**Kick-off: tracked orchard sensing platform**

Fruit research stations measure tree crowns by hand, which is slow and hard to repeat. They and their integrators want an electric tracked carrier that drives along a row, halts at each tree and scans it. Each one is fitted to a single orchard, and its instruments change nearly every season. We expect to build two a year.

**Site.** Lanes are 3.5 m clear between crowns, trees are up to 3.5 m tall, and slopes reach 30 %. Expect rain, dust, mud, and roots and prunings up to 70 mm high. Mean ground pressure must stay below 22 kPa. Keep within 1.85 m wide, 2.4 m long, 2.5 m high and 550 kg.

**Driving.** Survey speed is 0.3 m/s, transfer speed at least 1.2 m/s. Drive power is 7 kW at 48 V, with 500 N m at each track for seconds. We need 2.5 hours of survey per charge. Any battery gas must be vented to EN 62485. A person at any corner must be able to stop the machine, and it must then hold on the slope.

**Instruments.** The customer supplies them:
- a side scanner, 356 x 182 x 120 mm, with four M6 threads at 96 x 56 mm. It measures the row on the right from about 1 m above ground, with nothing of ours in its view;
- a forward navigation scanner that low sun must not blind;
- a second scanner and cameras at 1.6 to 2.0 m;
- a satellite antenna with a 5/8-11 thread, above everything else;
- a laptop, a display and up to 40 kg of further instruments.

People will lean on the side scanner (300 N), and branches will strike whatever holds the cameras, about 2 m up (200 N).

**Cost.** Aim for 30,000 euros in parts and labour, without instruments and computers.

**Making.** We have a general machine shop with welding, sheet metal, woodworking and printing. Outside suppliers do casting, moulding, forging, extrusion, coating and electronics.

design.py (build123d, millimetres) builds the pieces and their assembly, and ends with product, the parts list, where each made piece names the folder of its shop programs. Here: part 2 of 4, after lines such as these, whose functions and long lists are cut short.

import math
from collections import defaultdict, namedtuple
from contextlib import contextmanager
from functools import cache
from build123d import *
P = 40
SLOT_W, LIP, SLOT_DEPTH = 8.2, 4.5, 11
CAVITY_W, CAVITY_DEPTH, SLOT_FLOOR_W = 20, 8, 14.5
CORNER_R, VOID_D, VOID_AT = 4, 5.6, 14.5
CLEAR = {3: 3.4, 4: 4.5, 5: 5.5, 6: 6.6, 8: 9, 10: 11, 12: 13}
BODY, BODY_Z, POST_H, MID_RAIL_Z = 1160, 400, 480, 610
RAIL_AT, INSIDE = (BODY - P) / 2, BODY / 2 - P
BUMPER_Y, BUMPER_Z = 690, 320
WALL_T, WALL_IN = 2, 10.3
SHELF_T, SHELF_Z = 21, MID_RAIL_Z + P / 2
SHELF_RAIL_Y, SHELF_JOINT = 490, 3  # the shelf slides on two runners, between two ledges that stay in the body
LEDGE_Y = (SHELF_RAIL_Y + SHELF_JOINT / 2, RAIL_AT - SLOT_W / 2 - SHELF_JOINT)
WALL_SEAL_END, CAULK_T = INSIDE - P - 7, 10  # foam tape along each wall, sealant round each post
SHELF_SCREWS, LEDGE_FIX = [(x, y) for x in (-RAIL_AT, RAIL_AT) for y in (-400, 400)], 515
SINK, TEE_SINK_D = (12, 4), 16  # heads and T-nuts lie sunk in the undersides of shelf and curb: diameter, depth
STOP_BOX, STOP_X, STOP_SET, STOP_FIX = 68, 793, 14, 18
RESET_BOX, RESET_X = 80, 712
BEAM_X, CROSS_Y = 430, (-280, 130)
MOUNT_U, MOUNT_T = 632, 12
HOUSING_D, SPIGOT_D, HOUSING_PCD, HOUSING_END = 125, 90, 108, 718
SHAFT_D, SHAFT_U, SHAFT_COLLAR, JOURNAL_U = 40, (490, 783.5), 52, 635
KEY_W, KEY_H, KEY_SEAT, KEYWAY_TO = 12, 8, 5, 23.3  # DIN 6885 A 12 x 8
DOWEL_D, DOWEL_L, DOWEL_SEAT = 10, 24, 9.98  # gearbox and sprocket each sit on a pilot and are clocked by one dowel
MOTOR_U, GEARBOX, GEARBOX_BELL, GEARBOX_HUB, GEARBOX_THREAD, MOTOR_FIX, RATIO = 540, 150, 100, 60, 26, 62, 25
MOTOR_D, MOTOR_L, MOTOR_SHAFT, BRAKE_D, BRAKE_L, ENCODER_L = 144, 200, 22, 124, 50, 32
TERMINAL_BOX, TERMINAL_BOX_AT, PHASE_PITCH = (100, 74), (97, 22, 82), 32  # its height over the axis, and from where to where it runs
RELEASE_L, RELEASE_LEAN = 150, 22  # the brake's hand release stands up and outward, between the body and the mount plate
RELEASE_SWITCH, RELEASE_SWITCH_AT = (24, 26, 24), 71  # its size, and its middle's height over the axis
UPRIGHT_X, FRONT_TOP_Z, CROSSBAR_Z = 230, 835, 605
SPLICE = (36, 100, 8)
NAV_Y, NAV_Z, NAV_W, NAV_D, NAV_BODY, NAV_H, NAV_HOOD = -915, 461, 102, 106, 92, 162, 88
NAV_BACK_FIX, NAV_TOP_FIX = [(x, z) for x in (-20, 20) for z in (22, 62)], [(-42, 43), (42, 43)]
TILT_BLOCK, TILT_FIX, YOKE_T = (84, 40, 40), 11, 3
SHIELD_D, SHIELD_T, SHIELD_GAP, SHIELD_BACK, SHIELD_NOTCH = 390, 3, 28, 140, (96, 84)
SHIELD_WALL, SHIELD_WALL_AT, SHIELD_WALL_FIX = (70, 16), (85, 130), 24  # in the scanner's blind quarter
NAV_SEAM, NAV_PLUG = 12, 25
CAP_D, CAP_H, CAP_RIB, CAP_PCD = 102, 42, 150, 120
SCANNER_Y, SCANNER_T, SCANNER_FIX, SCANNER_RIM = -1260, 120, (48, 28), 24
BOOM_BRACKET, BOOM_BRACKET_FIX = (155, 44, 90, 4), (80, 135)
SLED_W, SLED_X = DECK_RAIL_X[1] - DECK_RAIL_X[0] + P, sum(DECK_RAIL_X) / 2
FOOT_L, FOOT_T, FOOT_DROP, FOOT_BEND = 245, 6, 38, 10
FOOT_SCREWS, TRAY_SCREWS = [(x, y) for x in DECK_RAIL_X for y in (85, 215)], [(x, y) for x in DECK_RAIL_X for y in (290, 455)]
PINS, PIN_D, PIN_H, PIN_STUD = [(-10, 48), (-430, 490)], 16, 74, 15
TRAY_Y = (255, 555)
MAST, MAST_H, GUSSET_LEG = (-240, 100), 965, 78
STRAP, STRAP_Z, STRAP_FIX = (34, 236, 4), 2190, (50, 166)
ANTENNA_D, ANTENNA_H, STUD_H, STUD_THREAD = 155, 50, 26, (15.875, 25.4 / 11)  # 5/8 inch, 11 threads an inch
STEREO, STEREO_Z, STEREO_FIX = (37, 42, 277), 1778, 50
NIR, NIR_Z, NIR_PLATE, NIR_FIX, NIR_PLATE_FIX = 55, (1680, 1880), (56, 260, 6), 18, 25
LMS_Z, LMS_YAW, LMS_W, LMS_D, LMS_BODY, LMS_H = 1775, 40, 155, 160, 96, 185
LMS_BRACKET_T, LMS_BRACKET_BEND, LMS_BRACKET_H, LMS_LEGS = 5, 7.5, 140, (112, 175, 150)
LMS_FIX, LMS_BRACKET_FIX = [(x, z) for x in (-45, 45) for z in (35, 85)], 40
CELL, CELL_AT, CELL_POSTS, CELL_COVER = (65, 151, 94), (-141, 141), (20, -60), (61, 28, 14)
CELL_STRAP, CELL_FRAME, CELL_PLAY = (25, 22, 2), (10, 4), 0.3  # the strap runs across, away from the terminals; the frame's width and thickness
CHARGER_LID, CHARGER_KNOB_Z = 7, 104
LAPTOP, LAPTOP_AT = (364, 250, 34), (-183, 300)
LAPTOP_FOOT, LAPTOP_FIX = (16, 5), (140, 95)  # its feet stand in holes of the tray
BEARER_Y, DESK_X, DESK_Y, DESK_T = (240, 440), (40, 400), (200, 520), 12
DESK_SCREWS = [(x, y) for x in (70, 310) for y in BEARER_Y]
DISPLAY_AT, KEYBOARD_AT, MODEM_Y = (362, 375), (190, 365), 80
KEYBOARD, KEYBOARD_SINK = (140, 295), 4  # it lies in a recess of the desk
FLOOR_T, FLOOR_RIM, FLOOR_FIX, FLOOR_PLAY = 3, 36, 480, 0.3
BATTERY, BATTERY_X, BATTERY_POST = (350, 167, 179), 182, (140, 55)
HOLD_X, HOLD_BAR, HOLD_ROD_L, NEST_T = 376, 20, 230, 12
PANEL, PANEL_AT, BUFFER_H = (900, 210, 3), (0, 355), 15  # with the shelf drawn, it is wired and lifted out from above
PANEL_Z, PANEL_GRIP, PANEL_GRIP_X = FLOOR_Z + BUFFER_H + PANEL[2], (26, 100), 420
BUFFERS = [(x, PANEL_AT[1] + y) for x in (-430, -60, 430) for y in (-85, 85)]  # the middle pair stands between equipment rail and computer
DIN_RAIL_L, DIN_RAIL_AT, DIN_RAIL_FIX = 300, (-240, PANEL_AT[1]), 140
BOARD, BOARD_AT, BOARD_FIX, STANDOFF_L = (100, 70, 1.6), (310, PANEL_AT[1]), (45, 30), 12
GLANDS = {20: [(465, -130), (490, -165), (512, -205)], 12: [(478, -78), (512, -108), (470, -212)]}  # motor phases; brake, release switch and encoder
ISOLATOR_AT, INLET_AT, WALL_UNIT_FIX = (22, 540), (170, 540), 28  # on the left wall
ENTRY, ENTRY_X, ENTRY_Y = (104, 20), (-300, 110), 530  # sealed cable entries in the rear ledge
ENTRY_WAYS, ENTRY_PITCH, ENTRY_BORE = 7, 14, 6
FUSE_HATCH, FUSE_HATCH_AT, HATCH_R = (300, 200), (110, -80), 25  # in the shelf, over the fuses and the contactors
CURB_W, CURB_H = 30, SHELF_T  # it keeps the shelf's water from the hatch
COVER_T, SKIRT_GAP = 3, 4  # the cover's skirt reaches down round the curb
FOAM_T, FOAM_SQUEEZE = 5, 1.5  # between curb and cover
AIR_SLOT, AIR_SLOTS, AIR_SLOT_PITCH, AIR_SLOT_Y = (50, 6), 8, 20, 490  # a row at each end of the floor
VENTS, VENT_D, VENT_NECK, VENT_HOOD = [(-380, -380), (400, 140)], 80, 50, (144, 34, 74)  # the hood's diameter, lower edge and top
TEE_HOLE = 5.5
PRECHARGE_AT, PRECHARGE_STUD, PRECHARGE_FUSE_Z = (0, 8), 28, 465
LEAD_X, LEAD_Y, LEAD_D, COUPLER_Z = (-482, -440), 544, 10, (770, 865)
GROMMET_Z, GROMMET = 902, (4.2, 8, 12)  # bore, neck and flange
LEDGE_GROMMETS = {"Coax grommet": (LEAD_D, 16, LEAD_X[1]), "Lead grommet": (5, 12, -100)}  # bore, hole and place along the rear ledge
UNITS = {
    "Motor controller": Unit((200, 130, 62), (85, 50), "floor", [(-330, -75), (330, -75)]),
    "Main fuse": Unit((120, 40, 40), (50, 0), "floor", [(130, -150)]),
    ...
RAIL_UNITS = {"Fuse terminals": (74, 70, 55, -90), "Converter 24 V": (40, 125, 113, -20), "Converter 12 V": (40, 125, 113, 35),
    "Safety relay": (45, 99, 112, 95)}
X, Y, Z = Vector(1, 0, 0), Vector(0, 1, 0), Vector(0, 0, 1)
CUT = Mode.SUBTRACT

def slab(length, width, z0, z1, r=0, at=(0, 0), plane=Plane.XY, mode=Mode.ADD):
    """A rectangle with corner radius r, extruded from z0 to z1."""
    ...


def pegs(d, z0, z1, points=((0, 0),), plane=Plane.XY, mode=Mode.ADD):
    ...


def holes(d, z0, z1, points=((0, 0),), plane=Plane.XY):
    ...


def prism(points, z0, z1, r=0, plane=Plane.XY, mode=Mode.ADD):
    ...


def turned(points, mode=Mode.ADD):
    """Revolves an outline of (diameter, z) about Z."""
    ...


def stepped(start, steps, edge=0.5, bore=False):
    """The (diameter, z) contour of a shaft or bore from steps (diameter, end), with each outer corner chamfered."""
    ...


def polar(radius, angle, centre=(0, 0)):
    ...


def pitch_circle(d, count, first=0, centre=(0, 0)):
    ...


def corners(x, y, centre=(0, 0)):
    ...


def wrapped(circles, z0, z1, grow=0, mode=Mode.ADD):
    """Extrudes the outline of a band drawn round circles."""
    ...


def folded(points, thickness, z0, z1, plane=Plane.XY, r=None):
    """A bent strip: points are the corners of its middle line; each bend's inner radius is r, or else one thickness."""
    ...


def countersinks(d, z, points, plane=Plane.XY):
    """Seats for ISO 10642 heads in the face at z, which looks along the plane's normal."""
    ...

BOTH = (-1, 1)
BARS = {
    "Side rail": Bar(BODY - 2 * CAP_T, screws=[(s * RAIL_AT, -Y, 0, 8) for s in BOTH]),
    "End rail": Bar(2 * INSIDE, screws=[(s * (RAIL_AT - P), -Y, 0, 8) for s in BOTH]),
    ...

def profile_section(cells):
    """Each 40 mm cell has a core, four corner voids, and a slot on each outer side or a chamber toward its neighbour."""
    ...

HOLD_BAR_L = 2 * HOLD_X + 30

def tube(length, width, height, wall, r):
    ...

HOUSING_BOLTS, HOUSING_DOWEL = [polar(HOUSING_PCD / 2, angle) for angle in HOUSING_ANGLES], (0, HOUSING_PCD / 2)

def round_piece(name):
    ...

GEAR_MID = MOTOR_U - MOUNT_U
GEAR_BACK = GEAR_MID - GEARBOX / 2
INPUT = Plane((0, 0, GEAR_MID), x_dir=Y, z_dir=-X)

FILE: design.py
def make_gearbox():
    with BuildPart() as case:
        slab(GEARBOX, GEARBOX, GEAR_BACK, GEAR_BACK + GEARBOX, 30)
        chamfer(case.edges().filter_by(Plane.XY), 6)
        pegs(130, GEAR_BACK + GEARBOX, 0)
        pegs(SPIGOT_D - 0.06, 0, 2)
        pegs(128, 40, GEARBOX_BELL - 14, plane=INPUT)
        slab(GEARBOX, GEARBOX, GEARBOX_BELL - 14, GEARBOX_BELL, 12, plane=INPUT)
        pegs(18, -GEARBOX / 2 - 5, GEARBOX / 2 + 5, [(GEAR_MID, 0)], Plane.ZX)  # oil plugs
        pegs(GEARBOX_HUB + 20, GEAR_BACK - 4, GEAR_BACK)  # dust cap
        holes(110, GEARBOX_BELL - 4, GEARBOX_BELL, plane=INPUT)
        holes(36.1, 0, GEARBOX_BELL, plane=INPUT)
        holes(46.2, 60, 70, plane=INPUT)
        holes(GEARBOX_HUB + 0.1, GEAR_BACK, 2)
        holes(110.2, GEAR_MID + 18.1, GEAR_MID + 30.1)
        holes(8, -GEARBOX_THREAD, 0, HOUSING_BOLTS)
        holes(DOWEL_D, MOUNT_T - DOWEL_L - 2, 0, pitch_circle(HOUSING_PCD, 2, 90))  # one for each way up
        holes(8, GEARBOX_BELL - 14, GEARBOX_BELL, corners(MOTOR_FIX, MOTOR_FIX), INPUT)
    return case.part


def make_gearbox_output():
    """Its own bearings locate it; the shaft is free to slide in it."""
    with BuildPart() as hub:
        pegs(GEARBOX_HUB, GEAR_BACK + 2, 2)
        pegs(110, GEAR_MID + 18.2, GEAR_MID + 30)  # crown wheel
        holes(SHAFT_D, GEAR_BACK, 10)
        slab(KEYWAY_TO, KEY_W, GEAR_BACK, 10, at=(KEYWAY_TO / 2, 0), mode=CUT)
    return hub.part


def make_gearbox_input():
    """On the motor's axis, from the motor's flange."""
    with BuildPart() as sleeve:
        pegs(36, GEARBOX_HUB / 2 + 1 - GEARBOX_BELL, -5)
        pegs(46, 60.1 - GEARBOX_BELL, 69.9 - GEARBOX_BELL)
        holes(MOTOR_SHAFT, -54, 0)
        slab(13.8, 6, -54, 0, at=(6.9, 0), mode=CUT)
    return sleeve.part


def make_motor():
    with BuildPart() as stator:
        slab(GEARBOX, GEARBOX, 0, 12, 12)
        pegs(109.94, -3, 0)
        pegs(MOTOR_D - 16, 12, MOTOR_L)
        with BuildSketch(Plane.XY.offset(45)):
            with PolarLocations(MOTOR_D / 2 - 6, 20):
                Rectangle(12, 4)
        extrude(amount=MOTOR_L - 55)
        slab(*TERMINAL_BOX, *TERMINAL_BOX_AT[1:], 5, (0, TERMINAL_BOX_AT[0]))
        sockets("Motor")
        holes(MOTOR_SHAFT + 3.1, -3, MOTOR_L)
        holes(71, 29.9, MOTOR_L - 29.9)
        holes(CLEAR[8], 0, 12, corners(MOTOR_FIX, MOTOR_FIX))
    return stator.part


def make_rotor():
    with BuildPart() as rotor:
        pegs(MOTOR_SHAFT, -50, -3)
        slab(5.5, 6, -46, -8, at=(10.75, 0))  # key
        pegs(MOTOR_SHAFT + 3, -3, MOTOR_L + BRAKE_L)
        pegs(70, 30, MOTOR_L - 30)
        pegs(96, MOTOR_L + 4, MOTOR_L + 12)  # brake disc
        pegs(10, MOTOR_L + BRAKE_L, MOTOR_L + BRAKE_L + 20)
    return rotor.part


def make_brake():
    """The hand release latches when it is pulled, so that one person can free both tracks. It then leaves the plunger of its switch, which opens
    the stop circuit until the lever is back. Coil and switch are wired to the motor's terminal box."""
    middle, switch = MOTOR_L + 36, MOTOR_L + 4
    with BuildPart() as brake:
        pegs(BRAKE_D + 14, middle - 6, middle + 6)  # the release's bow
        holes(BRAKE_D + 4, middle - 6, middle + 6)
        slab(2 * BRAKE_D, BRAKE_D, middle - 6, middle + 6, at=(0, -BRAKE_D / 2 - 8), mode=CUT)
        pegs(8, -BRAKE_D / 2 - 9, BRAKE_D / 2 + 9, [(0, middle)], Plane.YZ)
        pegs(10, BRAKE_D / 2 + 4, RELEASE_L, [(middle, 0)], Plane.ZX)
        with Locations((0, RELEASE_L, middle)):
            Sphere(11)
        slab(*RELEASE_SWITCH[:2], switch, switch + RELEASE_SWITCH[2], 3, (0, RELEASE_SWITCH_AT))
        pegs(6, switch, middle, [(0, RELEASE_SWITCH_AT + 6)])  # plunger
        turned([(0, MOTOR_L), *stepped(MOTOR_L, [(BRAKE_D, MOTOR_L + BRAKE_L)], 2), (0, MOTOR_L + BRAKE_L)])
        holes(98, MOTOR_L, MOTOR_L + 12.3)
        holes(MOTOR_SHAFT + 5, MOTOR_L, MOTOR_L + BRAKE_L)
    return brake.part


def make_encoder():
    start = MOTOR_L + BRAKE_L
    with BuildPart() as encoder:
        turned([(0, start), *stepped(start, [(70, start + 5), (60, start + ENCODER_L)], 1), (0, start + ENCODER_L)])
        sockets("Encoder")
        holes(MOTOR_SHAFT + 5, start, start + 1)
        holes(11, start, start + 21)
    return encoder.part


# ---------------------------------------------------------------- walls, floor and shelf

WALL_Z = BODY_Z + P - SLOT_DEPTH
END_OPENING, SIDE_OPENING = (BODY - 4 * P, POST_H), (2 * INSIDE, MID_RAIL_Z - BODY_Z - 1.5 * P)
GASKET_T = SLOT_W - WALL_T + 1
WALL_UNITS = [(y, z - WALL_Z) for y, z in (ISOLATOR_AT, INLET_AT)]
CURB, SKIRT_H = [size + 2 * CURB_W for size in FUSE_HATCH], CURB_H + FOAM_T - FOAM_SQUEEZE
FUSE_COVER_SCREWS = [(i * (CURB[0] - CURB_W) / 2, j * (CURB[1] - CURB_W) / 2) for i in (-1, 0, 1) for j in (-1, 0, 1) if i or j]


def unit_screws(on):
    return [point for unit in UNITS.values() if unit.on == on for at in unit.places for point in corners(*unit.fix, at)]


def shifted(points, origin):
    return [(x - origin[0], y - origin[1]) for x, y in points]


def wall(opening):
    """It stands on the floor of the lower slot."""
    high = opening[1] + SLOT_DEPTH + WALL_IN
    slab(opening[0] + 2 * WALL_IN, high, 0, WALL_T, 2, at=(0, high / 2))


def make_front_wall():
    with BuildPart() as sheet:
        wall(END_OPENING)
    return sheet.part


def make_rear_wall():
    with BuildPart() as sheet:
        wall(END_OPENING)
        holes(GROMMET[1], 0, WALL_T, [(-x, GROMMET_Z - WALL_Z) for x in LEAD_X])
    return sheet.part


def make_fuse_cover():
    """Its skirt stiffens it, and lands on the shelf when the foam is squeezed by 30 %; z = 0 is the underside of its top."""
    sides = [size / 2 + SKIRT_GAP + COVER_T / 2 for size in CURB]
    with BuildPart() as cover:
        for plane, side, other in zip((Plane.XZ, Plane.YZ), sides, sides[::-1]):
            reach = other - 2.5 * COVER_T
            folded([(-side, -SKIRT_H), (-side, COVER_T / 2), (side, COVER_T / 2), (side, -SKIRT_H)], COVER_T, -reach, reach, plane)
        holes(CLEAR[4], 0, COVER_T, FUSE_COVER_SCREWS)
    return cover.part


def hatch_ring(high, screw_hole):
    slab(*CURB, 0, high, 10)
    slab(*FUSE_HATCH, 0, high, HATCH_R, mode=CUT)
    holes(screw_hole, 0, high, FUSE_COVER_SCREWS)


def make_hatch_curb():
    """Glued on the shelf, which closes its screw holes from below."""
    with BuildPart() as curb:
        hatch_ring(CURB_H, TEE_HOLE)
        holes(TEE_SINK_D, 0, SINK[1], FUSE_COVER_SCREWS)
    return curb.part


def make_hatch_gasket():
    with BuildPart() as gasket:
        hatch_ring(FOAM_T, CLEAR[4])
    return gasket.part


def make_grommet():
    bore, neck, flange = GROMMET
    with BuildPart() as grommet:
        turned([(bore + 1.5, -1.5), (flange, -1.5), (flange, 0), (neck, 0), (neck, WALL_T), (flange, WALL_T), (flange, WALL_T + 1.5),
            (bore, WALL_T + 1.5), (bore, WALL_T)])
    return grommet.part


def make_right_wall():
    with BuildPart() as sheet:
        wall(SIDE_OPENING)
    return sheet.part


def make_left_wall():
    with BuildPart() as sheet:
        wall(SIDE_OPENING)
        holes(33, 0, WALL_T, WALL_UNITS)
        holes(CLEAR[4], 0, WALL_T, [point for at in WALL_UNITS for point in corners(WALL_UNIT_FIX, 0, at)])
    return sheet.part


def make_gasket(opening):
    """Rubber strip that wedges a wall against the inner lips of its slots."""
    with BuildPart() as gasket:
        slab(opening[0] + 2 * WALL_IN, opening[1] + 2 * WALL_IN, 0, GASKET_T)
        slab(opening[0] - 4, opening[1] - 4, 0, GASKET_T, mode=CUT)
    return gasket.part


def make_floor():
    side, reach = INSIDE - FLOOR_PLAY - FLOOR_T / 2, INSIDE - 3 * FLOOR_T
    with BuildPart() as floor:
        for plane in (Plane.XZ, Plane.YZ):
            folded([(-side, FLOOR_RIM), (-side, FLOOR_T / 2), (side, FLOOR_T / 2), (side, FLOOR_RIM)], FLOOR_T, -reach, reach, plane)
        for plane in (Plane.XZ, Plane.YZ):
            holes(CLEAR[6], -BODY, BODY, corners(FLOOR_FIX, 0, (0, P / 2)), plane)
        holes(CLEAR[4], 0, FLOOR_T, unit_screws("floor"))
        holes(CLEAR[6], 0, FLOOR_T, BUFFERS)
        holes(CLEAR[8], 0, FLOOR_T, [(s * HOLD_X, y) for s in BOTH for y in CROSS_Y])
        for d, points in GLANDS.items():
            holes(d + 0.5, 0, FLOOR_T, [(s * u, y) for s in BOTH for u, y in points])
        with BuildSketch():
            with GridLocations(AIR_SLOT_PITCH, 2 * AIR_SLOT_Y, AIR_SLOTS, 2):
                SlotOverall(*AIR_SLOT, rotation=90)
        extrude(amount=FLOOR_T, mode=CUT)
    return floor.part


def make_shelf():
    """No lead passes through it. With its three units unplugged and its four screws out, it is drawn sideways along its runners by the handle,
    and batteries, controllers and power panel lie open from above."""
    with BuildPart() as shelf:
        slab(BODY, 2 * SHELF_RAIL_Y - SHELF_JOINT, 0, SHELF_T, 5)
        holes(CLEAR[6], 0, SHELF_T, SHELF_SCREWS)
        holes(CLEAR[4], 0, SHELF_T, unit_screws("shelf"))
        holes(SINK[0], 0, SINK[1], unit_screws("shelf"))
        slab(*FUSE_HATCH, 0, SHELF_T, HATCH_R, FUSE_HATCH_AT, mode=CUT)
        holes(VENT_D, 0, SHELF_T, VENTS)
    return shelf.part


def ledge():
    """It lies on a runner and both mid rails, and reaches between the posts to the wall."""
    (near, far), notch = LEDGE_Y, INSIDE - 1
    half = [(BODY / 2, near), (BODY / 2, notch), (notch - P, notch), (notch - P, far)]
    prism(half + [(-x, y) for x, y in half[::-1]], 0, SHELF_T, 5.5)
    holes(CLEAR[6], 0, SHELF_T, corners(RAIL_AT, 0, (0, LEDGE_FIX)))


def make_front_ledge():
    with BuildPart() as board:
        ledge()
    return board.part


def make_rear_ledge():
    with BuildPart() as board:
        ledge()
        slab(*ENTRY, 0, SHELF_T, 6, [(x, ENTRY_Y) for x in ENTRY_X], mode=CUT)
        for _, d, x in LEDGE_GROMMETS.values():
            holes(d, 0, SHELF_T, [(x, ENTRY_Y)])
    return board.part


def make_wall_seal():
    """Foam tape on a ledge's edge, y = 0; the wall squeezes it by a third."""
    with BuildPart() as seal:
        slab(2 * WALL_SEAL_END, 1.5 * SHELF_JOINT, SHELF_T - 15, SHELF_T, at=(0, 0.75 * SHELF_JOINT))
    return seal.part


def make_corner_seal():
    """Sealant between a ledge and a post, whose two inner slots it plugs; z = 0 is its middle."""
    start, end, near = WALL_SEAL_END, RAIL_AT + CAVITY_W / 2 + 2, INSIDE - 2
    floor, sheet = INSIDE + SLOT_DEPTH, RAIL_AT - SLOT_W / 2
    with BuildPart() as seal:
        prism([(start, near), (end, near), (end, floor), (INSIDE - P + 1, floor), (INSIDE - P + 1, sheet), (start, sheet)], -CAULK_T / 2, CAULK_T / 2)
        extrude(Pos(RAIL_AT - P / 2, RAIL_AT) * profile_section(BARS["Post"].cells), amount=CAULK_T, both=True, mode=CUT)
        with Locations((0, 0, -SHELF_T / 2)):
            add(make_front_ledge(), mode=CUT)
    return seal.solids().sort_by(SortBy.VOLUME)[-1]


def make_shelf_seal():
    """Rubber lip on a ledge, at +y of the joint; it presses on the shelf, which slides under it. z = 0 is their top."""
    with BuildPart() as seal:
        prism([(-9, -0.4), (-2, 0), (11, 0), (11, 2), (-2, 2), (-9, 1.4)], -BODY / 2, BODY / 2, plane=Plane.YZ)
    return seal.part


def make_shelf_grommet():
    """Split cable entry, whose inserts close round each lead; z = 0 is the ledge's top."""
    with BuildPart() as grommet:
        slab(ENTRY[0] + 8, ENTRY[1] + 8, 0, 6, 10)
        slab(*ENTRY, -SHELF_T, 0, 6)
        slab(ENTRY[0] + 1.6, ENTRY[1] + 1.6, -SHELF_T - 2, -SHELF_T, 6.8)
        chamfer(grommet.edges().group_by(Axis.Z)[0], 1.2)
        holes(ENTRY_BORE, -SHELF_T - 2, 6, [(ENTRY_PITCH * (k - ENTRY_WAYS // 2), 0) for k in range(ENTRY_WAYS)])
    return grommet.part


def make_ledge_grommet(name):
    (bore, d, _), lip = LEDGE_GROMMETS[name], -SHELF_T - 2
    with BuildPart() as grommet:
        turned([(bore, lip), (d - 0.8, lip), (d + 1.6, -SHELF_T), (d, -SHELF_T), (d, 0), (d + 8, 0), (d - 2, 6), (bore, 6)])
    return grommet.part


def make_roof_vent():
    """Air leaves over the top of its neck, under a hood that reaches lower."""
    d, edge, top = VENT_HOOD
    with BuildPart() as vent:
        unit_case("Roof vent", 10)
        pegs(VENT_D + 6, 0, VENT_NECK)
        holes(VENT_D, 0, VENT_NECK)
        pegs(6, VENT_NECK - 10, top - 4.5, pitch_circle(VENT_D + 8, 4))
        turned([(d - 6, edge), (d, edge), (d, top - 16), (d - 24, top - 4), (0, top), (0, top - 3), (d - 25, top - 7), (d - 6, top - 17)])
    return vent.part


def make_battery_nest():
    with BuildPart() as nest:
        slab(2 * HOLD_X + 36, BATTERY[1] + 42, 0, NEST_T, 10)
        slab(BATTERY[0] + 1, BATTERY[1] + 1, 0, NEST_T, 6, corners(BATTERY_X, 0), mode=CUT)
        holes(CLEAR[8], 0, NEST_T, corners(HOLD_X, 0))
    return nest.part


def make_hold_down_bar():
    with BuildPart() as bar:
        tube(HOLD_BAR_L, HOLD_BAR, HOLD_BAR, 2, 3)
        holes(CLEAR[8], -HOLD_BAR, HOLD_BAR, corners(HOLD_X, 0), Plane.ZX)
    return bar.part


def make_power_panel():
    with BuildPart() as panel:
        slab(*PANEL[:2], 0, PANEL[2], 8)
        slab(*PANEL_GRIP, 0, PANEL[2], 12, corners(PANEL_GRIP_X, 0), mode=CUT)
        holes(CLEAR[6], 0, PANEL[2], shifted(BUFFERS, PANEL_AT))
        holes(CLEAR[4], 0, PANEL[2], shifted(unit_screws("panel") + corners(DIN_RAIL_FIX, 0, DIN_RAIL_AT), PANEL_AT))
        holes(CLEAR[3], 0, PANEL[2], shifted(corners(*BOARD_FIX, BOARD_AT), PANEL_AT))
    return panel.part


def make_brake_board():
    with BuildPart() as board:
        slab(*BOARD[:2], 0, BOARD[2])
        holes(3.2, 0, BOARD[2], corners(*BOARD_FIX))
    return board.part


# ---------------------------------------------------------------- bought electrics
# Sockets and studs of each unit: foot, direction, diameter. Each stands SOCKET_H proud.

SOCKET_H, PLUG_L, UNIT_THREAD = 10, 35, 11
SOCKETS = {
    "Battery": {"plus": ((BATTERY_POST[0], BATTERY_POST[1], BATTERY[2]), Z, 18), "minus": ((-BATTERY_POST[0], BATTERY_POST[1], BATTERY[2]), Z, 18)},
    "Motor controller": {"plus": ((-75, -35, 62), Z, 16), "minus": ((-75, 35, 62), Z, 16), **{k: ((60, 35 * k, 62), Z, 16) for k in (-1, 0, 1)},
        "encoder": ((10, 0, 62), Z, 14), "bus": ((-35, 0, 62), Z, 14)},
    "Main fuse": {"in": ((45, 0, 40), Z, 16), "out": ((-45, 0, 40), Z, 16)},
    "Branch fuse": {"in": ((28, 0, 30), Z, 10), "out": ((-28, 0, 30), Z, 10)},
    "Contactor": {"in": ((22, 0, 75), Z, 16), "out": ((-22, 0, 75), Z, 16), "coil": ((8, -22, 75), Z, 8), "mirror": ((-8, -22, 75), Z, 8)},
    "Precharge resistor": {"in": ((PRECHARGE_STUD, 0, 16), Z, 5), "out": ((-PRECHARGE_STUD, 0, 16), Z, 5)},
    "Return bar": {k: ((24 * k - 48, 0, 30), Z, 16) for k in range(5)},
    "Computer": {k: ((20 * k - 100, -75, 70), Z, 10) for k in range(11)},
    "Network switch": {k: ((120, 24 * k - 84, 13), X, 12) for k in range(8)},
    "Scanner box": {k: ((100, 30 * k - 30, 50), X, 14) for k in range(3)},
    "Satellite receiver": {k: ((65, 18 * k - 27, 22), X, 10) for k in range(4)},
    "Inertial unit": {0: ((-35, 0, 12), -X, 8)},
    "Camera hub": {k: ((0, 16 * k - 24, 22), Z, 9) for k in range(4)},  # minus, plus, laptop, camera
    "Battery charger": {"supply": ((0, 28, 30), Y, 10), **{f"{pair} {pole}": ((x, 28, z), Y, 7) for pair, z in (("cell", 122), ("load", 106))
        for pole, x in (("plus", 12), ("minus", -12))}},
    "Display": {k: ((10 * k - 10, 28, 7), Y, 7) for k in range(3)},
    "Laptop": {k: ((-LAPTOP[0] / 2, 30 + 30 * k, 20), -X, 10) for k in range(3)},
    "Whip antenna": {0: ((0, -12, 8), -Y, 11)},
    "Fuse terminals": {k: ((12 * (k % 6) - 30, 24 * (k // 6) - 24, 55), Z, 7) for k in range(18)},
    **{f"Converter {volts} V": {k: ((x, y, 113), Z, 7) for k, (x, y) in enumerate(corners(8, 50))} for volts in (24, 12)},  # plus in, plus out, minus in, minus out
    "Safety relay": {name: ((22 * (k % 2) - 11, 17 * (k // 2 - 2.5), 112), Z, 9) for k, name in enumerate(("right release", "left release", *range(10)))},
    "Isolator": {"in": ((-18, 0, -50), -Z, 16), "out": ((18, 0, -50), -Z, 16)},
    "Charging inlet": {"plus": ((-12, 0, -40), -Z, 10), "minus": ((12, 0, -40), -Z, 10)},
    "Radio modem": {0: ((80, 0, 25), X, 10), 1: ((80, 0, 60), X, 10)},
    "Sensor battery": {k: ((s * CELL_POSTS[0], CELL_POSTS[1], CELL[2]), Z, 7) for k, s in enumerate(BOTH)},
    "Stop box": {0: ((0, STOP_SET + STOP_BOX / 2, 14), Y, 12)},
    "Reset box": {s: ((s * 22, STOP_SET + STOP_BOX / 2, 14), Y, 12) for s in BOTH},
    "Navigation scanner": {"data": ((-36, 20, -NAV_PLUG), -Z, 11), "supply": ((10, -10, -NAV_PLUG), -Z, 11)},
    "Mast scanner": {"data": ((-24, 0, -PLUG_L), -Z, 12), "supply": ((24, 0, -PLUG_L), -Z, 12)},
    "Boom scanner": {0: ((50, -150, 60), Vector(polar(1, -30)), 14)},
    "Stereo camera": {0: ((STEREO[0] / 2, STEREO[2] / 2 - 50, 21), X, 10)},
    "Infrared camera": {0: ((NIR / 2, 0, 30), X, 14)},
    "Antenna": {0: ((0, 42, 12), -Z, 10)},
    "Motor": {**{k: ((k * PHASE_PITCH, TERMINAL_BOX_AT[0] - 5, TERMINAL_BOX_AT[2]), Z, 22) for k in (-1, 0, 1)},
        **{name: ((x, TERMINAL_BOX_AT[0] + 21, TERMINAL_BOX_AT[2]), Z, 12) for name, x in (("brake", -20), ("release", 20))}},
    "Encoder": {0: ((0, 30, MOTOR_L + BRAKE_L + ENCODER_L / 2), Y, 12)},
}


def sockets(name):
    for foot, way, d in SOCKETS.get(name, {}).values():
        pegs(d, -4, SOCKET_H, plane=Plane(foot, z_dir=way))


def unit_case(name, r=4):
    unit = UNITS[name]
    slab(*unit.size[:2], 0, unit.size[2], r)
    holes(4, 0, UNIT_THREAD, corners(*unit.fix))


def make_unit(name):
    with BuildPart() as unit:
        unit_case(name)
        sockets(name)
    return unit.part


def make_finned_unit(name):
    length, width, high = UNITS[name].size
    with BuildPart() as unit:
        unit_case(name)
        slab(length, 5, high - 10, high, at=[(0, 10 * k) for k in range(-5, 6)], mode=CUT)
        for foot, way, d in SOCKETS[name].values():
            pegs(d + 6, high - 10, high, [foot[:2]])
        sockets(name)
    return unit.part


def make_scanner_box():
    length, width, high = UNITS["Scanner box"].size
    with BuildPart() as unit:
        unit_case("Scanner box")
        slab(length + 16, width + 16, high - 14, high, 6)
        slab(10, 6, 0, high - 14, at=[(20 * k, -width / 2) for k in range(-4, 5)], mode=CUT)
        sockets("Scanner box")
    return unit.part


def make_shelf_handle():
    unit = UNITS["Shelf handle"]
    with BuildPart() as handle:
        pegs(unit.size[0], 0, unit.size[2], corners(*unit.fix))
        with BuildSketch(Plane.XY.offset(unit.size[2])):
            with Locations((0, unit.fix[1])):
                Circle(4.5)
        revolve(axis=Axis((0, 0, unit.size[2]), X), revolution_arc=180)
        holes(4, 0, UNIT_THREAD, corners(*unit.fix))
    return handle.part


def make_battery():
    length, width, high = BATTERY
    with BuildPart() as battery:
        slab(length, width, 0, high, 7)
        slab(length + 4, width + 4, high - 22, high, 8)
        sockets("Battery")
    return battery.part


def make_buffer():
    with BuildPart() as buffer:
        pegs(25, 0, BUFFER_H)
        holes(6, 0, 6)
        holes(6, BUFFER_H - 6, BUFFER_H)
    return buffer.part


def make_equipment_rail():
    """Top-hat rail 35 x 7.5, EN 60715."""
    half = [(13.5, 0), (13.5, 6.5), (17.5, 6.5), (17.5, 7.5), (12.5, 7.5), (12.5, 1)]
    with BuildPart() as rail:
        prism(half + [(-y, z) for y, z in half[::-1]], -DIN_RAIL_L / 2, DIN_RAIL_L / 2, plane=Plane.YZ)
        holes(CLEAR[4], 0, 1, corners(DIN_RAIL_FIX, 0))
    return rail.part


def make_rail_unit(name):
    """z = 0 is the top of the rail, whose flanges its clip grips."""
    width, high, deep, _ = RAIL_UNITS[name]
    with BuildPart() as unit:
        slab(width, high, -4, deep, 2)
        prism([(-17.5, 0), (-17.5, -1), (-16.9, -1), (-18, -4), (18, -4), (16.9, -1), (17.5, -1), (17.5, 0)], -width, width, plane=Plane.YZ, mode=CUT)
        slab(width, 1.2, 0, 18, at=corners(0, 16.9), mode=CUT)  # frees the clip's arms
        slab(width, 1.2, -4, 18, at=corners(0, 19.6), mode=CUT)
        slab(width, 4, deep - 3, deep, at=corners(0, 12), mode=CUT)
        sockets(name)
    return unit.part


def make_wall_unit(name, deep):
    """Isolator or inlet behind a wall, whose inner face is z = 0."""
    with BuildPart() as unit:
        slab(72, 64, -12, 0, 8)
        pegs(58, -deep, -12)
        pegs(32, 0, 14)
        if name == "Isolator":
            holes(14.2, -8, 14)
            holes(18.2, -4.1, 0.1)
        else:
            pegs(32.6, 14, 22)
        holes(4, -UNIT_THREAD, 0, corners(WALL_UNIT_FIX, 0))
        sockets(name)
    return unit.part


def make_isolator_key():
    with BuildPart() as key:
        pegs(14, -7.9, 18)
        pegs(18, -4, 0)
        slab(30, 10, 14.2, 38, 4)
    return key.part

def make_radio_modem():
    with BuildPart() as modem:
        slab(160, 38, 0, 85, 8)
        chamfer(modem.edges().group_by(Axis.Z)[-1], 4)
        holes(6, 0, 12, corners(STEREO_FIX, 0))
        sockets("Radio modem")
    return modem.part


def make_whip_antenna():
    with BuildPart() as whip:
        pegs(26, 0, 16)
        pegs(12, 0, 110, [(0, 8)], Plane.XZ.rotated((0, 0, 180)))
        pegs(9, 110, 215, [(0, 8)], Plane.XZ.rotated((0, 0, 180)))
        sockets("Whip antenna")
        holes(CLEAR[6], 0, 16)
    return whip.part


def make_stop_box():
    with BuildPart() as box:
        slab(STOP_BOX, STOP_BOX, 0, 28, 6, (0, STOP_SET))
        holes(6, 0, 12, corners(STOP_FIX, 0))
        sockets("Stop box")
    return box.part


def make_stop_lid():
    with BuildPart() as lid:
        slab(STOP_BOX, STOP_BOX, 28, 52, 6)
        fillet(lid.edges().group_by(Axis.Z)[-1], 3)
        holes(8, 46, 52, corners(26, 26))
        holes(22.3, 28, 52)
    return lid.part


def make_stop_collar():
    with BuildPart() as collar:
        turned([(0, 28), (22.3, 28), (22.3, 52), (30, 52), (28, 64), (16.2, 64), (16.2, 46), (19.2, 46), (19.2, 38), (0, 38)])
    return collar.part


def make_stop_button():
    with BuildPart() as button:
        turned([(0, 42), (19, 42), (19, 46), (16, 46), (16, 69), (32, 69), (40, 74), (40, 81), (32, 85), (0, 86)])
    return button.part


def make_reset_box():
    with BuildPart() as box:
        slab(RESET_BOX, STOP_BOX, 0, 28, 6, (0, STOP_SET))
        holes(6, 0, 12, corners(STOP_FIX, 0))
        sockets("Reset box")
    return box.part


def make_reset_lid():
    with BuildPart() as lid:
        slab(RESET_BOX, STOP_BOX, 28, 40, 6)
        fillet(lid.edges().group_by(Axis.Z)[-1], 3)
        holes(8, 35, 40, corners(32, 26))
        turned([(0, 40), (30, 40), (28, 48), (0, 48)])  # the collar keeps the button from being pressed by chance
        holes(20.2, 31, 48)
        holes(23.2, 31, 38)
    return lid.part


def make_reset_button():
    with BuildPart() as button:
        turned([(0, 34), (23, 34), (23, 38), (20, 38), (20, 47), (18, 48), (0, 48)])
    return button.part


# ---------------------------------------------------------------- scanners
# Each has its mirror's axis along Z and looks toward -Y; the boom's looks toward -X.

# The navigation scanner's beam leaves 19 above its case, through the slot between the shields.
MIRRORS = {"Navigation mirror": (24, NAV_BODY + 1, NAV_BODY + 25), "Mast mirror": (80, LMS_BODY + 5, LMS_H - 20),
    "Boom mirror": (76, 20, SCANNER_T - 20)}
SCANNER_HALF = [(-76, 0), (-54, 100), (10, 178), (36, 170), (52, 146), (64, 92), (84, 70), (101, 42), (106, 0)]


def make_mirror(name):
    d, z0, z1 = MIRRORS[name]
    with BuildPart() as mirror:
        pegs(d, z0, z1)
        prism([(-d / 2, z0 + 6), (d / 2 - 6, z1), (-d / 2, z1)], -d, d, plane=Plane.XZ, mode=CUT)
        pegs(12, z0 - 25, z0) if z0 > 30 else pegs(12, z0 - 12, z0)
        pegs(18, z0 - 11, z0 - 8)
    return mirror.part


def mirror_seat(name):
    d, z0, z1 = MIRRORS[name]
    holes(12.1, z0 - (26 if z0 > 30 else 13), z0)
    holes(18.2, z0 - 11.1, z0 - 7.9)


def d_shape(width, depth, z0, z1):
    """Round in front, square behind."""
    pegs(width, z0, z1)
    slab(width, depth / 2, z0, z1, at=(0, depth / 4))


def make_navigation_scanner():
    with BuildPart() as scanner:
        d_shape(NAV_W, NAV_D, 0, NAV_BODY)
        chamfer(scanner.edges().group_by(Axis.Z)[0], 4)
        slab(2 * NAV_W, 2 * NAV_D, NAV_SEAM, NAV_SEAM + 1, mode=CUT)  # seam of the base cover
        d_shape(NAV_W - 2, NAV_D - 2, NAV_SEAM, NAV_SEAM + 1)
        pegs(16, -NAV_PLUG, 0, [foot[:2] for foot, _, _ in SOCKETS["Navigation scanner"].values()])
        holes(5, -NAV_D / 2, 11 - NAV_D / 2, NAV_BACK_FIX, Plane.XZ)
        holes(4, NAV_BODY - UNIT_THREAD, NAV_BODY, NAV_TOP_FIX)
        mirror_seat("Navigation mirror")
        sockets("Navigation scanner")
    return scanner.part


def make_navigation_hood():
    with BuildPart() as hood:
        turned([(NAV_HOOD - 5, NAV_BODY), (NAV_HOOD, NAV_BODY), (NAV_HOOD - 10, NAV_H), (0, NAV_H), (0, NAV_H - 5), (NAV_HOOD - 15, NAV_H - 5)])
    return hood.part


def make_mast_scanner():
    cap, top, bottom = LMS_H - 12, Vector(0, -LMS_W / 2 - 1, 66), Vector(0, -44, 0)
    slope = Plane((top + bottom) / 2, x_dir=X, z_dir=X.cross(top - bottom))
    with BuildPart() as scanner:
        d_shape(LMS_W, LMS_D, 0, LMS_BODY)
        prism([(top.Y, top.Z), (top.Y, 0), (bottom.Y, 0)], -LMS_W, LMS_W, plane=Plane.YZ, mode=CUT)  # sloping display face
        slab(18, 14, -2, 1, 3, (22, 4), slope, CUT)  # digit
        holes(4, -1, 1, [(4 - 8 * k, 4) for k in range(5)], slope)  # lamps
        slab(LMS_W - 30, 20, LMS_BODY, cap, at=(0, LMS_D / 2 - 10))
        with BuildSketch(Plane.XY.offset(cap)) as top:
            Circle(LMS_W / 2 - 7)
            with Locations((0, LMS_D / 4)):
                Rectangle(LMS_W - 30, LMS_D / 2)
        extrude(top.sketch, amount=LMS_H - cap)
        holes(6, -LMS_D / 2, 11 - LMS_D / 2, LMS_FIX, Plane.XZ)
        mirror_seat("Mast mirror")
        pegs(18, -PLUG_L, 0, [foot[:2] for foot, _, _ in SOCKETS["Mast scanner"].values()])
        sockets("Mast scanner")
    return scanner.part


def make_mast_hood():
    cap = LMS_H - 12
    with BuildPart() as hood:
        turned([(LMS_W - 10, LMS_BODY), (LMS_W - 3, LMS_BODY), (LMS_W - 15, cap), (LMS_W - 22, cap)])
        slab(LMS_W, 40, LMS_BODY, cap, at=(0, LMS_D / 2), mode=CUT)
    return hood.part


def scanner_outline(z, inset=0):
    p = [(x, y) for x, y in SCANNER_HALF]
    q = [(x, -y) for x, y in SCANNER_HALF]
    with BuildSketch(Plane.XY.offset(z)) as outline:
        with BuildLine():
            ThreePointArc(p[2], p[0], q[2])
            for h in (p, q):
                ThreePointArc(h[2], h[3], h[4])
                Line(h[4], h[5])
                Line(h[5], h[6])
            ThreePointArc(p[6], p[8], q[6])
        make_face()
        if inset:
            scale(by=(1 - inset / 90, 1 - inset / 178, 1), about=(0, 0, 0))
    return outline.sketch


def scanner_window(mode=Mode.ADD):
    """The glazed band round the side that faces the trees."""
    (x0, _), (x1, y1) = SCANNER_HALF[0], SCANNER_HALF[2]
    with BuildSketch(Plane.XY.offset(8)) as band:
        with BuildLine():
            ThreePointArc((x1, y1), (x0, 0), (x1, -y1))
            Line((x1, -y1), (x1, 8 - y1))
            ThreePointArc((x1, 8 - y1), (x0 + 5, 0), (x1, y1 - 8))
            Line((x1, y1 - 8), (x1, y1))
        make_face()
    extrude(band.sketch, amount=SCANNER_T - 24, dir=Z, mode=mode)


def make_boom_scanner():
    d, z0, z1 = MIRRORS["Boom mirror"]
    with BuildPart() as scanner:
        extrude(scanner_outline(0), amount=SCANNER_T - 8, dir=Z)
        loft([scanner_outline(SCANNER_T - 8), scanner_outline(SCANNER_T - 4, 4)])  # the cover: a flat rim round a raised panel
        loft([scanner_outline(SCANNER_T - 4, SCANNER_RIM), scanner_outline(SCANNER_T, SCANNER_RIM + 4)])
        scanner_window(CUT)
        holes(d + 10, z0 - 4, z1 + 3)
        slab(80, d, z0, z1, at=(-40, 0), mode=CUT)
        mirror_seat("Boom mirror")
        holes(6, 0, 11, corners(*SCANNER_FIX))
        sockets("Boom scanner")
    return scanner.part


def make_boom_window():
    with BuildPart() as window:
        scanner_window()
    return window.part


def make_boom_bracket():
    """Its long leg lies on the boom's side, x = 0; its flange on the scanner's back, y = 0."""
    leg, flange, high, t = BOOM_BRACKET
    with BuildPart() as bracket:
        folded([(flange, t / 2), (t / 2, t / 2), (t / 2, leg)], t, -high / 2, high / 2)
        holes(CLEAR[6], 0, t, [(y, s * P / 2) for y in BOOM_BRACKET_FIX for s in BOTH], Plane.YZ)
        holes(CLEAR[6], -t, 0, corners(0, SCANNER_FIX[1], (SCANNER_FIX[0] - P / 2, 0)), Plane.XZ)
    return bracket.part


# ---------------------------------------------------------------- front frame

TILT_Y = -BUMPER_Y - 1.5 * P - TILT_BLOCK[2] / 2
TILT = (TILT_Y - NAV_Y - NAV_D / 2, CROSSBAR_Z - NAV_Z)  # the pivot, from the foot of the scanner's back
TILT_THREAD, TILT_DRILL = 16, 21
SPLICE_FIX = (-32, 25)
WALL_SCREWS = [point for s in BOTH for point in corners(SHIELD_WALL_FIX, 0, (s * SHIELD_WALL_AT[0], SHIELD_WALL_AT[1]))]
CAP_SCREWS = [polar(CAP_PCD / 2, angle) for angle in (0, 180, 270)]


def make_splice():
    with BuildPart() as plate:
        slab(*SPLICE[:2], 0, SPLICE[2], 4)
        holes(CLEAR[6], 0, SPLICE[2], [(0, y) for y in SPLICE_FIX])
    return plate.part


def make_tilt_block():
    with BuildPart() as block:
        slab(*TILT_BLOCK[:2], 0, TILT_BLOCK[2])
        holes(CLEAR[6], 0, TILT_BLOCK[2], corners(TILT_FIX, 0))
        for s in BOTH:
            side = Plane((s * TILT_BLOCK[0] / 2, 0, TILT_BLOCK[2] / 2), z_dir=-s * X)
            holes(8, 0, TILT_THREAD, plane=side)
            holes(6.8, 0, TILT_DRILL, plane=side)
    return block.part


def cheek(s):
    """Its flange lies on the scanner's back, y = 0; it rises to the pivot."""
    side, (y, z) = s * (TILT_BLOCK[0] + YOKE_T) / 2, TILT
    with BuildPart() as yoke:
        folded([(s * 8, YOKE_T / 2), (side, YOKE_T / 2), (side, y + 20)], YOKE_T, 0, z + 20)
        prism([(-10, 7), (30, 7), (y + 17, z - 14), (y + 17, z + 18), (y - 20, z + 18), (28, 80), (-10, 80)], -60, 60, 6, Plane.YZ, Mode.INTERSECT)
        holes(CLEAR[8], -60, 60, [TILT], Plane.YZ)
        holes(CLEAR[5], -YOKE_T, 0, NAV_BACK_FIX, Plane.XZ)
    return yoke.part


def make_right_cheek():
    return cheek(-1)


def make_left_cheek():
    return cheek(1)


def shield_disc():
    with BuildSketch() as outline:
        Circle(SHIELD_D / 2)
        with Locations((0, SHIELD_BACK + 50)):
            Rectangle(SHIELD_D, 100, mode=CUT)
        with Locations((0, SHIELD_BACK)):
            Rectangle(SHIELD_NOTCH[0], 2 * SHIELD_NOTCH[1], mode=CUT)
        fillet(outline.vertices().filter_by(lambda v: v.Y > 1), 6)
    extrude(outline.sketch, amount=SHIELD_T)
    holes(NAV_HOOD + 2, 0, SHIELD_T)
    holes(CLEAR[4], 0, SHIELD_T, WALL_SCREWS)


def make_lower_shield():
    with BuildPart() as disc:
        shield_disc()
        holes(CLEAR[4], 0, SHIELD_T, NAV_TOP_FIX)
    return disc.part


def make_upper_shield():
    with BuildPart() as disc:
        shield_disc()
        holes(CLEAR[4], 0, SHIELD_T, CAP_SCREWS)
    return disc.part


def make_shield_wall():
    with BuildPart() as block:
        slab(*SHIELD_WALL, 0, SHIELD_GAP, 4)
        holes(CLEAR[4], 0, SHIELD_GAP, corners(SHIELD_WALL_FIX, 0))
    return block.part


def make_shield_cap():
    with BuildPart() as cap:
        turned([(0, 0), (CAP_PCD + 14, 0), (CAP_PCD + 14, 3), (CAP_D, 3), (CAP_D, CAP_H - 3), (CAP_D - 6, CAP_H), (0, CAP_H)])
        for angle in (45, 135):
            prism([(-CAP_RIB, 0), (CAP_RIB, 0), (CAP_RIB, 3), (CAP_D / 2 - 2, CAP_H - 6), (2 - CAP_D / 2, CAP_H - 6), (-CAP_RIB, 3)], -2, 2,
                plane=Plane.XZ.rotated((0, 0, angle)))
        holes(CAP_D - 8, 0, CAP_H - 3)
        pegs(16, NAV_H - NAV_BODY - SHIELD_GAP - 2 * SHIELD_T, CAP_H - 3)  # rests on the hood, so that the disc can't swing into the beam
        holes(CLEAR[4], 0, 3, CAP_SCREWS)
    return cap.part


# ---------------------------------------------------------------- sled, mast and desk

MAST_SCREWS = corners(P / 2, P / 2, MAST)
GUSSET_X, GUSSET_FIX = MAST[0] - P / 2, 50
CELL_SIDE = (CELL[0] + CELL_STRAP[2]) / 2 + CELL_PLAY
CELL_SCREWS = corners(CELL[0] / 2 + CELL_STRAP[2] + 13, 0, CELL_AT)
LAPTOP_FEET = corners(*LAPTOP_FIX, (0, LAPTOP[1] / 2))
FOOT_THREADS = CELL_SCREWS + [(GUSSET_X, MAST[1] + P + GUSSET_FIX)]
TRAY_AT, DESK_AT = (SLED_X, sum(TRAY_Y) / 2), (sum(DESK_X) / 2, sum(DESK_Y) / 2)
LMS_ALONG, LMS_FRONT = Vector(polar(1, -LMS_YAW)), Vector(polar(1, -LMS_YAW - 90))
LMS_KNEE = Vector(-LMS_BRACKET_T / 2, 2 * P - LMS_LEGS[0])
LMS_END = LMS_KNEE + LMS_ALONG * LMS_LEGS[1]
LMS_SEAT = Plane(LMS_END - LMS_ALONG * 2 * LMS_BRACKET_T + LMS_FRONT * (LMS_BRACKET_T + LMS_D) / 2, x_dir=Z, z_dir=-LMS_ALONG)


def make_mast_foot():
    origin = (SLED_X, 0)
    with BuildPart() as foot:
        folded([(FOOT_L, FOOT_T / 2), (-FOOT_T / 2, FOOT_T / 2), (-FOOT_T / 2, -FOOT_DROP)], FOOT_T, -SLED_W / 2, SLED_W / 2, Plane.YZ, FOOT_BEND)
        holes(CLEAR[8], 0, FOOT_T, shifted(MAST_SCREWS, origin))
        holes(CLEAR[6], 0, FOOT_T, shifted(FOOT_SCREWS + PINS[:1], origin))
        holes(CLEAR[4], 0, FOOT_T, shifted(unit_screws("foot"), origin))
        holes(6, 0, FOOT_T, shifted(FOOT_THREADS, origin))
    return foot.part


def make_laptop_tray():
    with BuildPart() as tray:
        slab(SLED_W, TRAY_Y[1] - TRAY_Y[0], 0, FOOT_T, 8)
        holes(CLEAR[6], 0, FOOT_T, shifted(TRAY_SCREWS + PINS[1:], TRAY_AT))
        countersinks(6, FOOT_T, shifted(TRAY_SCREWS, TRAY_AT))
        holes(LAPTOP_FOOT[0] + 1, 0, FOOT_T, shifted(LAPTOP_FEET, (TRAY_AT[0] - LAPTOP_AT[0], TRAY_AT[1] - LAPTOP_AT[1])))
        slab(110, 130, 0, FOOT_T, 12, corners(75, 0, (0, 20)), mode=CUT)  # lets the laptop breathe
    return tray.part


def make_sled_pin():
    with BuildPart() as pin:
        round_piece("Sled pin")
    return pin.part


def make_mast_gusset():
    with BuildPart() as bracket:
        prism([(0, 0), (GUSSET_LEG, 0), (GUSSET_LEG, 6), (6, GUSSET_LEG), (0, GUSSET_LEG)], -19, 19, plane=Plane.YZ)
        slab(30, GUSSET_LEG, 6, GUSSET_LEG, at=(0, 6 + GUSSET_LEG / 2), mode=CUT)
        holes(CLEAR[6], 0, 6, [(0, GUSSET_FIX)])
        holes(CLEAR[6], -6, 0, [(0, GUSSET_FIX)], Plane.XZ)
    return bracket.part


def make_sensor_battery():
    with BuildPart() as cell:
        slab(*CELL[:2], 0, CELL[2], 4)
        chamfer(cell.edges().group_by(Axis.Z)[-1], 1.5)
        sockets("Sensor battery")
    return cell.part


CHARGER_FRONT = Plane((0, -UNITS["Battery charger"].size[1] / 2, CHARGER_KNOB_Z), x_dir=X, z_dir=-Y)


def make_battery_charger():
    length, width, high = UNITS["Battery charger"].size
    seam = width / 2 - CHARGER_LID
    with BuildPart() as charger:
        unit_case("Battery charger")
        slab(length, high, seam - 1, seam, at=(0, high / 2), plane=Plane.XZ, mode=CUT)  # seam of its lid
        slab(length - 2, high - 2, seam - 1, seam, at=(0, high / 2), plane=Plane.XZ)
        holes(6.2, -6, 0, plane=CHARGER_FRONT)
        holes(10.2, -5.1, -1.9, plane=CHARGER_FRONT)
        sockets("Battery charger")
    return charger.part


def make_charger_knob():
    """On and off; z = 0 is the charger's front."""
    with BuildPart() as knob:
        turned([(0, -5), (10, -5), (10, -2), (6, -2), (6, 0.2), (18, 0.2), (18, 4), (0, 4)])
        slab(5, 16, 4, 12, 2)
    return knob.part


def make_terminal_cover():
    """It is pushed over both terminals of the sensor battery."""
    posts = corners(CELL_POSTS[0], 0)
    with BuildPart() as cover:
        slab(*CELL_COVER[:2], 0, CELL_COVER[2], 4)
        fillet(cover.edges().group_by(Axis.Z)[-1], 2)
        holes(6.8, 0, SOCKET_H, posts)  # 3 % under the terminals
        holes(3.2, 0, CELL_COVER[2], posts)
    return cover.part


def make_battery_frame():
    rim, t = CELL_FRAME
    with BuildPart() as frame:
        slab(CELL[0] + 2 * rim, CELL[1] + 2 * rim, 0, t, 8)
        slab(2 * (CELL_SIDE + CELL_STRAP[1]), CELL_STRAP[0], 0, t, 3)
        slab(CELL[0] + 2 * CELL_PLAY, CELL[1] + 2 * CELL_PLAY, 0, t, 4, mode=CUT)
        holes(CLEAR[6], 0, t, shifted(CELL_SCREWS, CELL_AT))
    return frame.part


def make_battery_strap():
    width, foot, t = CELL_STRAP
    low, top = CELL_FRAME[1] + t / 2, CELL[2] + t / 2
    half = [(CELL_SIDE + foot, low), (CELL_SIDE, low), (CELL_SIDE, top)]
    with BuildPart() as strap:
        folded(half + [(-x, z) for x, z in half[::-1]], t, -width / 2, width / 2, Plane.XZ)
        holes(CLEAR[6], 0, low + t, shifted(CELL_SCREWS, CELL_AT))
    return strap.part


def make_laptop():
    """z = 0 under its feet, y = 0 at the hinge."""
    width, deep, base = LAPTOP
    lid = Plane((0, 8, base - 4), x_dir=X, z_dir=Vector(0, *polar(1, 190)))
    with BuildPart() as laptop:
        pegs(LAPTOP_FOOT[0], 0, LAPTOP_FOOT[1], LAPTOP_FEET)
        slab(width, deep, LAPTOP_FOOT[1], base, 8, (0, deep / 2))
        slab(width, deep - 6, 0, 10, 8, (0, deep / 2 - 3), lid)
        slab(width - 30, deep - 50, 0, 1, at=(0, deep / 2 + 5), plane=lid, mode=CUT)
        slab(300, 110, base - 2, base, 3, (0, 90), mode=CUT)
        slab(17, 17, base - 2, base, 2, [(19.5 * i, 90 + 20 * j) for i in range(-7, 8) for j in range(-2, 3)])
        slab(80, 50, base - 1, base, 3, (0, 195), mode=CUT)
        sockets("Laptop")
    return laptop.part


def make_desk():
    with BuildPart() as desk:
        slab(DESK_X[1] - DESK_X[0], DESK_Y[1] - DESK_Y[0], 0, DESK_T, 10)
        holes(CLEAR[6], 0, DESK_T, shifted(DESK_SCREWS, DESK_AT))
        holes(CLEAR[4], 0, DESK_T, shifted(unit_screws("desk"), DESK_AT))
        slab(KEYBOARD[0] + 2, KEYBOARD[1] + 2, DESK_T - KEYBOARD_SINK, DESK_T, 7, shifted([KEYBOARD_AT], DESK_AT), mode=CUT)
    return desk.part


def make_keyboard():
    with BuildPart() as keyboard:
        slab(*KEYBOARD, 0, 16, 6)
        slab(17, 17, 16, 20, 2, [(20 * i, 19.5 * j - 9.75) for i in range(-2, 3) for j in range(-6, 8)])
    return keyboard.part


def make_display():
    face = Plane((-22, 0, 158), x_dir=Vector(polar(1, -102)), z_dir=Vector(*polar(0.966, 168), 0.259))
    with BuildPart() as display:
        pegs(UNITS["Display"].size[0], 0, UNITS["Display"].size[2])
        pegs(16, 0, 30)
        slab(34, 40, 26, 78, 12)
        pegs(18, 78, 130)
        slab(60, 60, -44, -15, 8, (0, -20), face)
        slab(220, 176, -15, 15, 10, plane=face)
        slab(190, 144, 13, 15, plane=face, mode=CUT)
        holes(4, 0, UNIT_THREAD, corners(*UNITS["Display"].fix))
        sockets("Display")
    return display.part


def make_scanner_bracket():
    """From the mast's front edge: one leg on the mast's side, one behind the scanner, one that guards its plugs."""
    t = LMS_BRACKET_T
    with BuildPart() as bracket:
        folded([Vector(-t / 2, 2 * P), LMS_KNEE, LMS_END, LMS_END + LMS_FRONT * LMS_LEGS[2]], t, -LMS_BRACKET_H / 2, LMS_BRACKET_H / 2,
            r=LMS_BRACKET_BEND)
        holes(CLEAR[6], -t, 0, corners(P / 2, LMS_BRACKET_FIX, (P, 0)), Plane.YZ)
        holes(CLEAR[6], -t - LMS_D / 2, -LMS_D / 2, LMS_FIX, Plane(LMS_SEAT.origin, x_dir=Z, z_dir=LMS_FRONT))
        holes(84, -3 * t, 0, plane=LMS_SEAT)
    return bracket.part


def make_stereo_camera():
    deep, high, length = STEREO
    with BuildPart() as camera:
        slab(deep, length, 0, high, 3)
        chamfer(camera.edges().group_by(Axis.Z)[-1], 1.5)
        holes(20, -deep / 2, 3 - deep / 2, [(y, high / 2) for y in (-120, 0, 120)], Plane.YZ)
        holes(6, 0, 12, corners(0, STEREO_FIX))
        sockets("Stereo camera")
    return camera.part


def make_infrared_camera():
    with BuildPart() as camera:
        slab(NIR, NIR, 0, NIR, 3)
        holes(25.4, -NIR / 2, 6 - NIR / 2, [(0, NIR / 2)], Plane.YZ)  # C mount
        holes(4, 0, 8, corners(0, NIR_FIX))
        sockets("Infrared camera")
    return camera.part


def make_lens():
    with BuildPart() as lens:
        turned([(0, -4), (25.4, -4), (25.4, 0), (34, 0), (34, 12), (38, 12), (38, 24), (34, 24), (34, 36), (42, 42), (42, 58), (37, 58), (34, 52),
            (0, 52)])
    return lens.part


NIR_MID = sum(NIR_Z) / 2
NIR_SCREWS = [point for z in NIR_Z for point in corners(0, NIR_FIX, (0, z - NIR_MID))]


def make_camera_plate():
    """z = 0 lies on the pole."""
    with BuildPart() as plate:
        slab(*NIR_PLATE[:2], 0, NIR_PLATE[2], 4)
        holes(CLEAR[6], 0, NIR_PLATE[2], corners(0, NIR_PLATE_FIX))
        holes(CLEAR[4], 0, NIR_PLATE[2], NIR_SCREWS)
        countersinks(4, 0, NIR_SCREWS, Plane.XY.rotated((0, 180, 0)))
    return plate.part


def make_antenna_strap():
    """y = 0 lies on the pole's front; z = 0 is the underside of the top leg."""
    width, length, t = STRAP
    with BuildPart() as strap:
        folded([(-t / 2, -length), (-t / 2, t / 2), (P, t / 2)], t, -width / 2, width / 2, Plane.YZ)
        holes(CLEAR[6], 0, t, [(0, -z) for z in STRAP_FIX], Plane.XZ)
        holes(CLEAR[8], 0, t, [(0, P / 2 + 2)])
    return strap.part


def make_antenna_stud():
    with BuildPart() as stud:
        round_piece("Antenna stud")
    return stud.part


def make_antenna():
    with BuildPart() as antenna:
        with BuildSketch(Plane.XZ):
            with BuildLine():
                Polyline((0, 0), (27, 0), (ANTENNA_D / 2 - 3, 34), (ANTENNA_D / 2, 35), (ANTENNA_D / 2, 41))
                ThreePointArc((ANTENNA_D / 2, 41), (ANTENNA_D / 4, ANTENNA_H - 2.2), (0, ANTENNA_H))
                Line((0, ANTENNA_H), (0, 0))
            make_face()
        revolve(axis=Axis.Z)
        holes(STUD_THREAD[0], 0, 22)
        sockets("Antenna")
    return antenna.part


def make_tie(width, height, tail, *leads):
    """Cable tie round a profile and the leads (x, y, r) that lie on it, with its head on top, and there its loose tail and its release tab."""
    band = [(x, y, CORNER_R) for x, y in corners(width / 2 - CORNER_R, height / 2 - CORNER_R)]
    band = sorted(band + list(leads), key=lambda circle: math.atan2(circle[1], circle[0]))
    with BuildPart() as tie:
        wrapped(band, -4, 4, 1.5)
        wrapped(band, -4, 4, mode=CUT)
        slab(10, 7, -5, 5, at=(0, height / 2 + 4))
        for s, reach in zip((1, -1), (tail, tail / 2 + 5)) if tail else ():
            prism([(s, height / 2 + 5), (3 * s, height / 2 + 5), (s * (reach + 2), height / 2 + reach), (s * reach, height / 2 + reach)], -4, 4)
    return tie.part


def make_lead_fuse():
    with BuildPart() as holder:
        turned(stepped(-18, [(9, -13), (13, 13), (9, 18)], 1) + [(3, 18), (3, -18)])
    return holder.part


def make_lead_coupler():
    with BuildPart() as coupler:
        turned(stepped(-18, [(16, -4), (13, 4), (16, 18)], 1) + [(LEAD_D, 18), (LEAD_D, -18)])
    return coupler.part


# ---------------------------------------------------------------- assembly: where each copy lies, and how it gets there
# Screws that go into tapped holes or slot nuts get medium threadlocker; through screws and rods have lock nuts.

PLACES, BODIES, JOINS, STEPS = defaultdict(list), defaultdict(list, frame=[]), [], [[]]


def spot(origin, z=Z, x=None):
    return Plane(origin, x_dir=x or (X if abs(z.X) < 0.01 else Z.cross(z)), z_dir=z).location


def along_x(x, y, z):
    return spot((x, y, z), X, Y)


def along_y(x, y, z):
    return spot((x, y, z), Y, -X)


def point(at, x=0, y=0, z=0):
    return (at * Pos(x, y, z)).position


def place(piece, at, body="frame"):
    PLACES[piece].append(at)
    BODIES[body].append(copy := f"{piece}-{len(PLACES[piece])}")
    return copy


def where(copy):
    piece, _, number = copy.rpartition("-")
    return PLACES[piece][int(number) - 1]


def step(copies, way=Z, travel=60, **how):
    """One step of the order; the first of a group is only laid down."""
    STEPS[-1].append({"put": copies, **({"from": way, "travel": travel} if STEPS[-1] and "in_place" not in how else {}), **how})
    return copies


def put(piece, at, way=Z, travel=60, body="frame", **how):
    return step([place(piece, at, body)], way, travel, **how)[0]


def put_all(piece, places, way=Z, travel=60, body="frame"):
    return step([place(piece, at, body) for at in places], way, travel)


@contextmanager
def group(name, way=Z, travel=100):
    STEPS.append([])
    yield
    steps = STEPS.pop()
    STEPS[-1] += [{"group": name, "steps": steps}, {"put": ["@" + name], **({"from": way, "travel": travel} if STEPS[-1] else {})}]


def screws(piece, seats, out=Z, body="frame"):
    """Screws whose heads bear at the seats and look along out."""
    return put_all(piece, [spot(seat, out) for seat in seats], out, int(piece.rpartition("x")[2]) + 5, body)


def nuts(piece, seats, out=Z, travel=30, body="frame"):
    return put_all(piece, [spot(seat, out) for seat in seats], out, travel, body)


def slot_nuts(points, out, along):
    for at in points:
        put("Slot nut", spot(at, out, along), out, 15, turn={"at": Vector(at), "axis": out, "angle": 90})


def level(points, z):
    return [Vector(x, y, z) for x, y in points]


def moved(points, by):
    return [Vector(at) + by for at in points]


def central_screws(cores_at, out, length=50):
    """M8 screws through a profile's core into the tapped end of the next."""
    screws(f"Socket screw M8x{length}", moved(cores_at, out * (P / 2 - SLOT_DEPTH)), out)


def cross_screws(cores_at, out, length=40):
    """M6 screws through a profile's core into a slot nut or a unit behind it."""
    screws(f"Washer screw M6x{length}", moved(cores_at, out * (P / 2 - SLOT_DEPTH)), out)


def end_caps(rail, ends=BOTH):
    at, half = where(rail), BARS[rail.rpartition("-")[0]].length / 2
    for end in ends:
        out = (point(at, z=end) - at.position).normalized()
        JOINS.append([put("End cap", spot(point(at, z=end * half), out), out, 15), rail, "press"])


def mount_units(on, z, thickness, length):
    for name, unit in UNITS.items():
        if unit.on == on:
            parts = [place(name, Pos(x, y, z) * Rot(0, 0, 180 * (len(unit.places) > 1 and x < 0))) for x, y in unit.places]
            if name == "Battery charger":
                parts.append(place("Charger knob", where(parts[0]) * CHARGER_FRONT.location, "charger knob"))
            step(parts, Z, 30)
    screws(f"Button screw M4x{length}", level(unit_screws(on), z - thickness), -Z)


def ball_bearing(name, at, way, travel, inner, outer):
    return step([place(f"{name} inner ring", at, inner), place(f"{name} outer ring", at, outer)], way, travel)
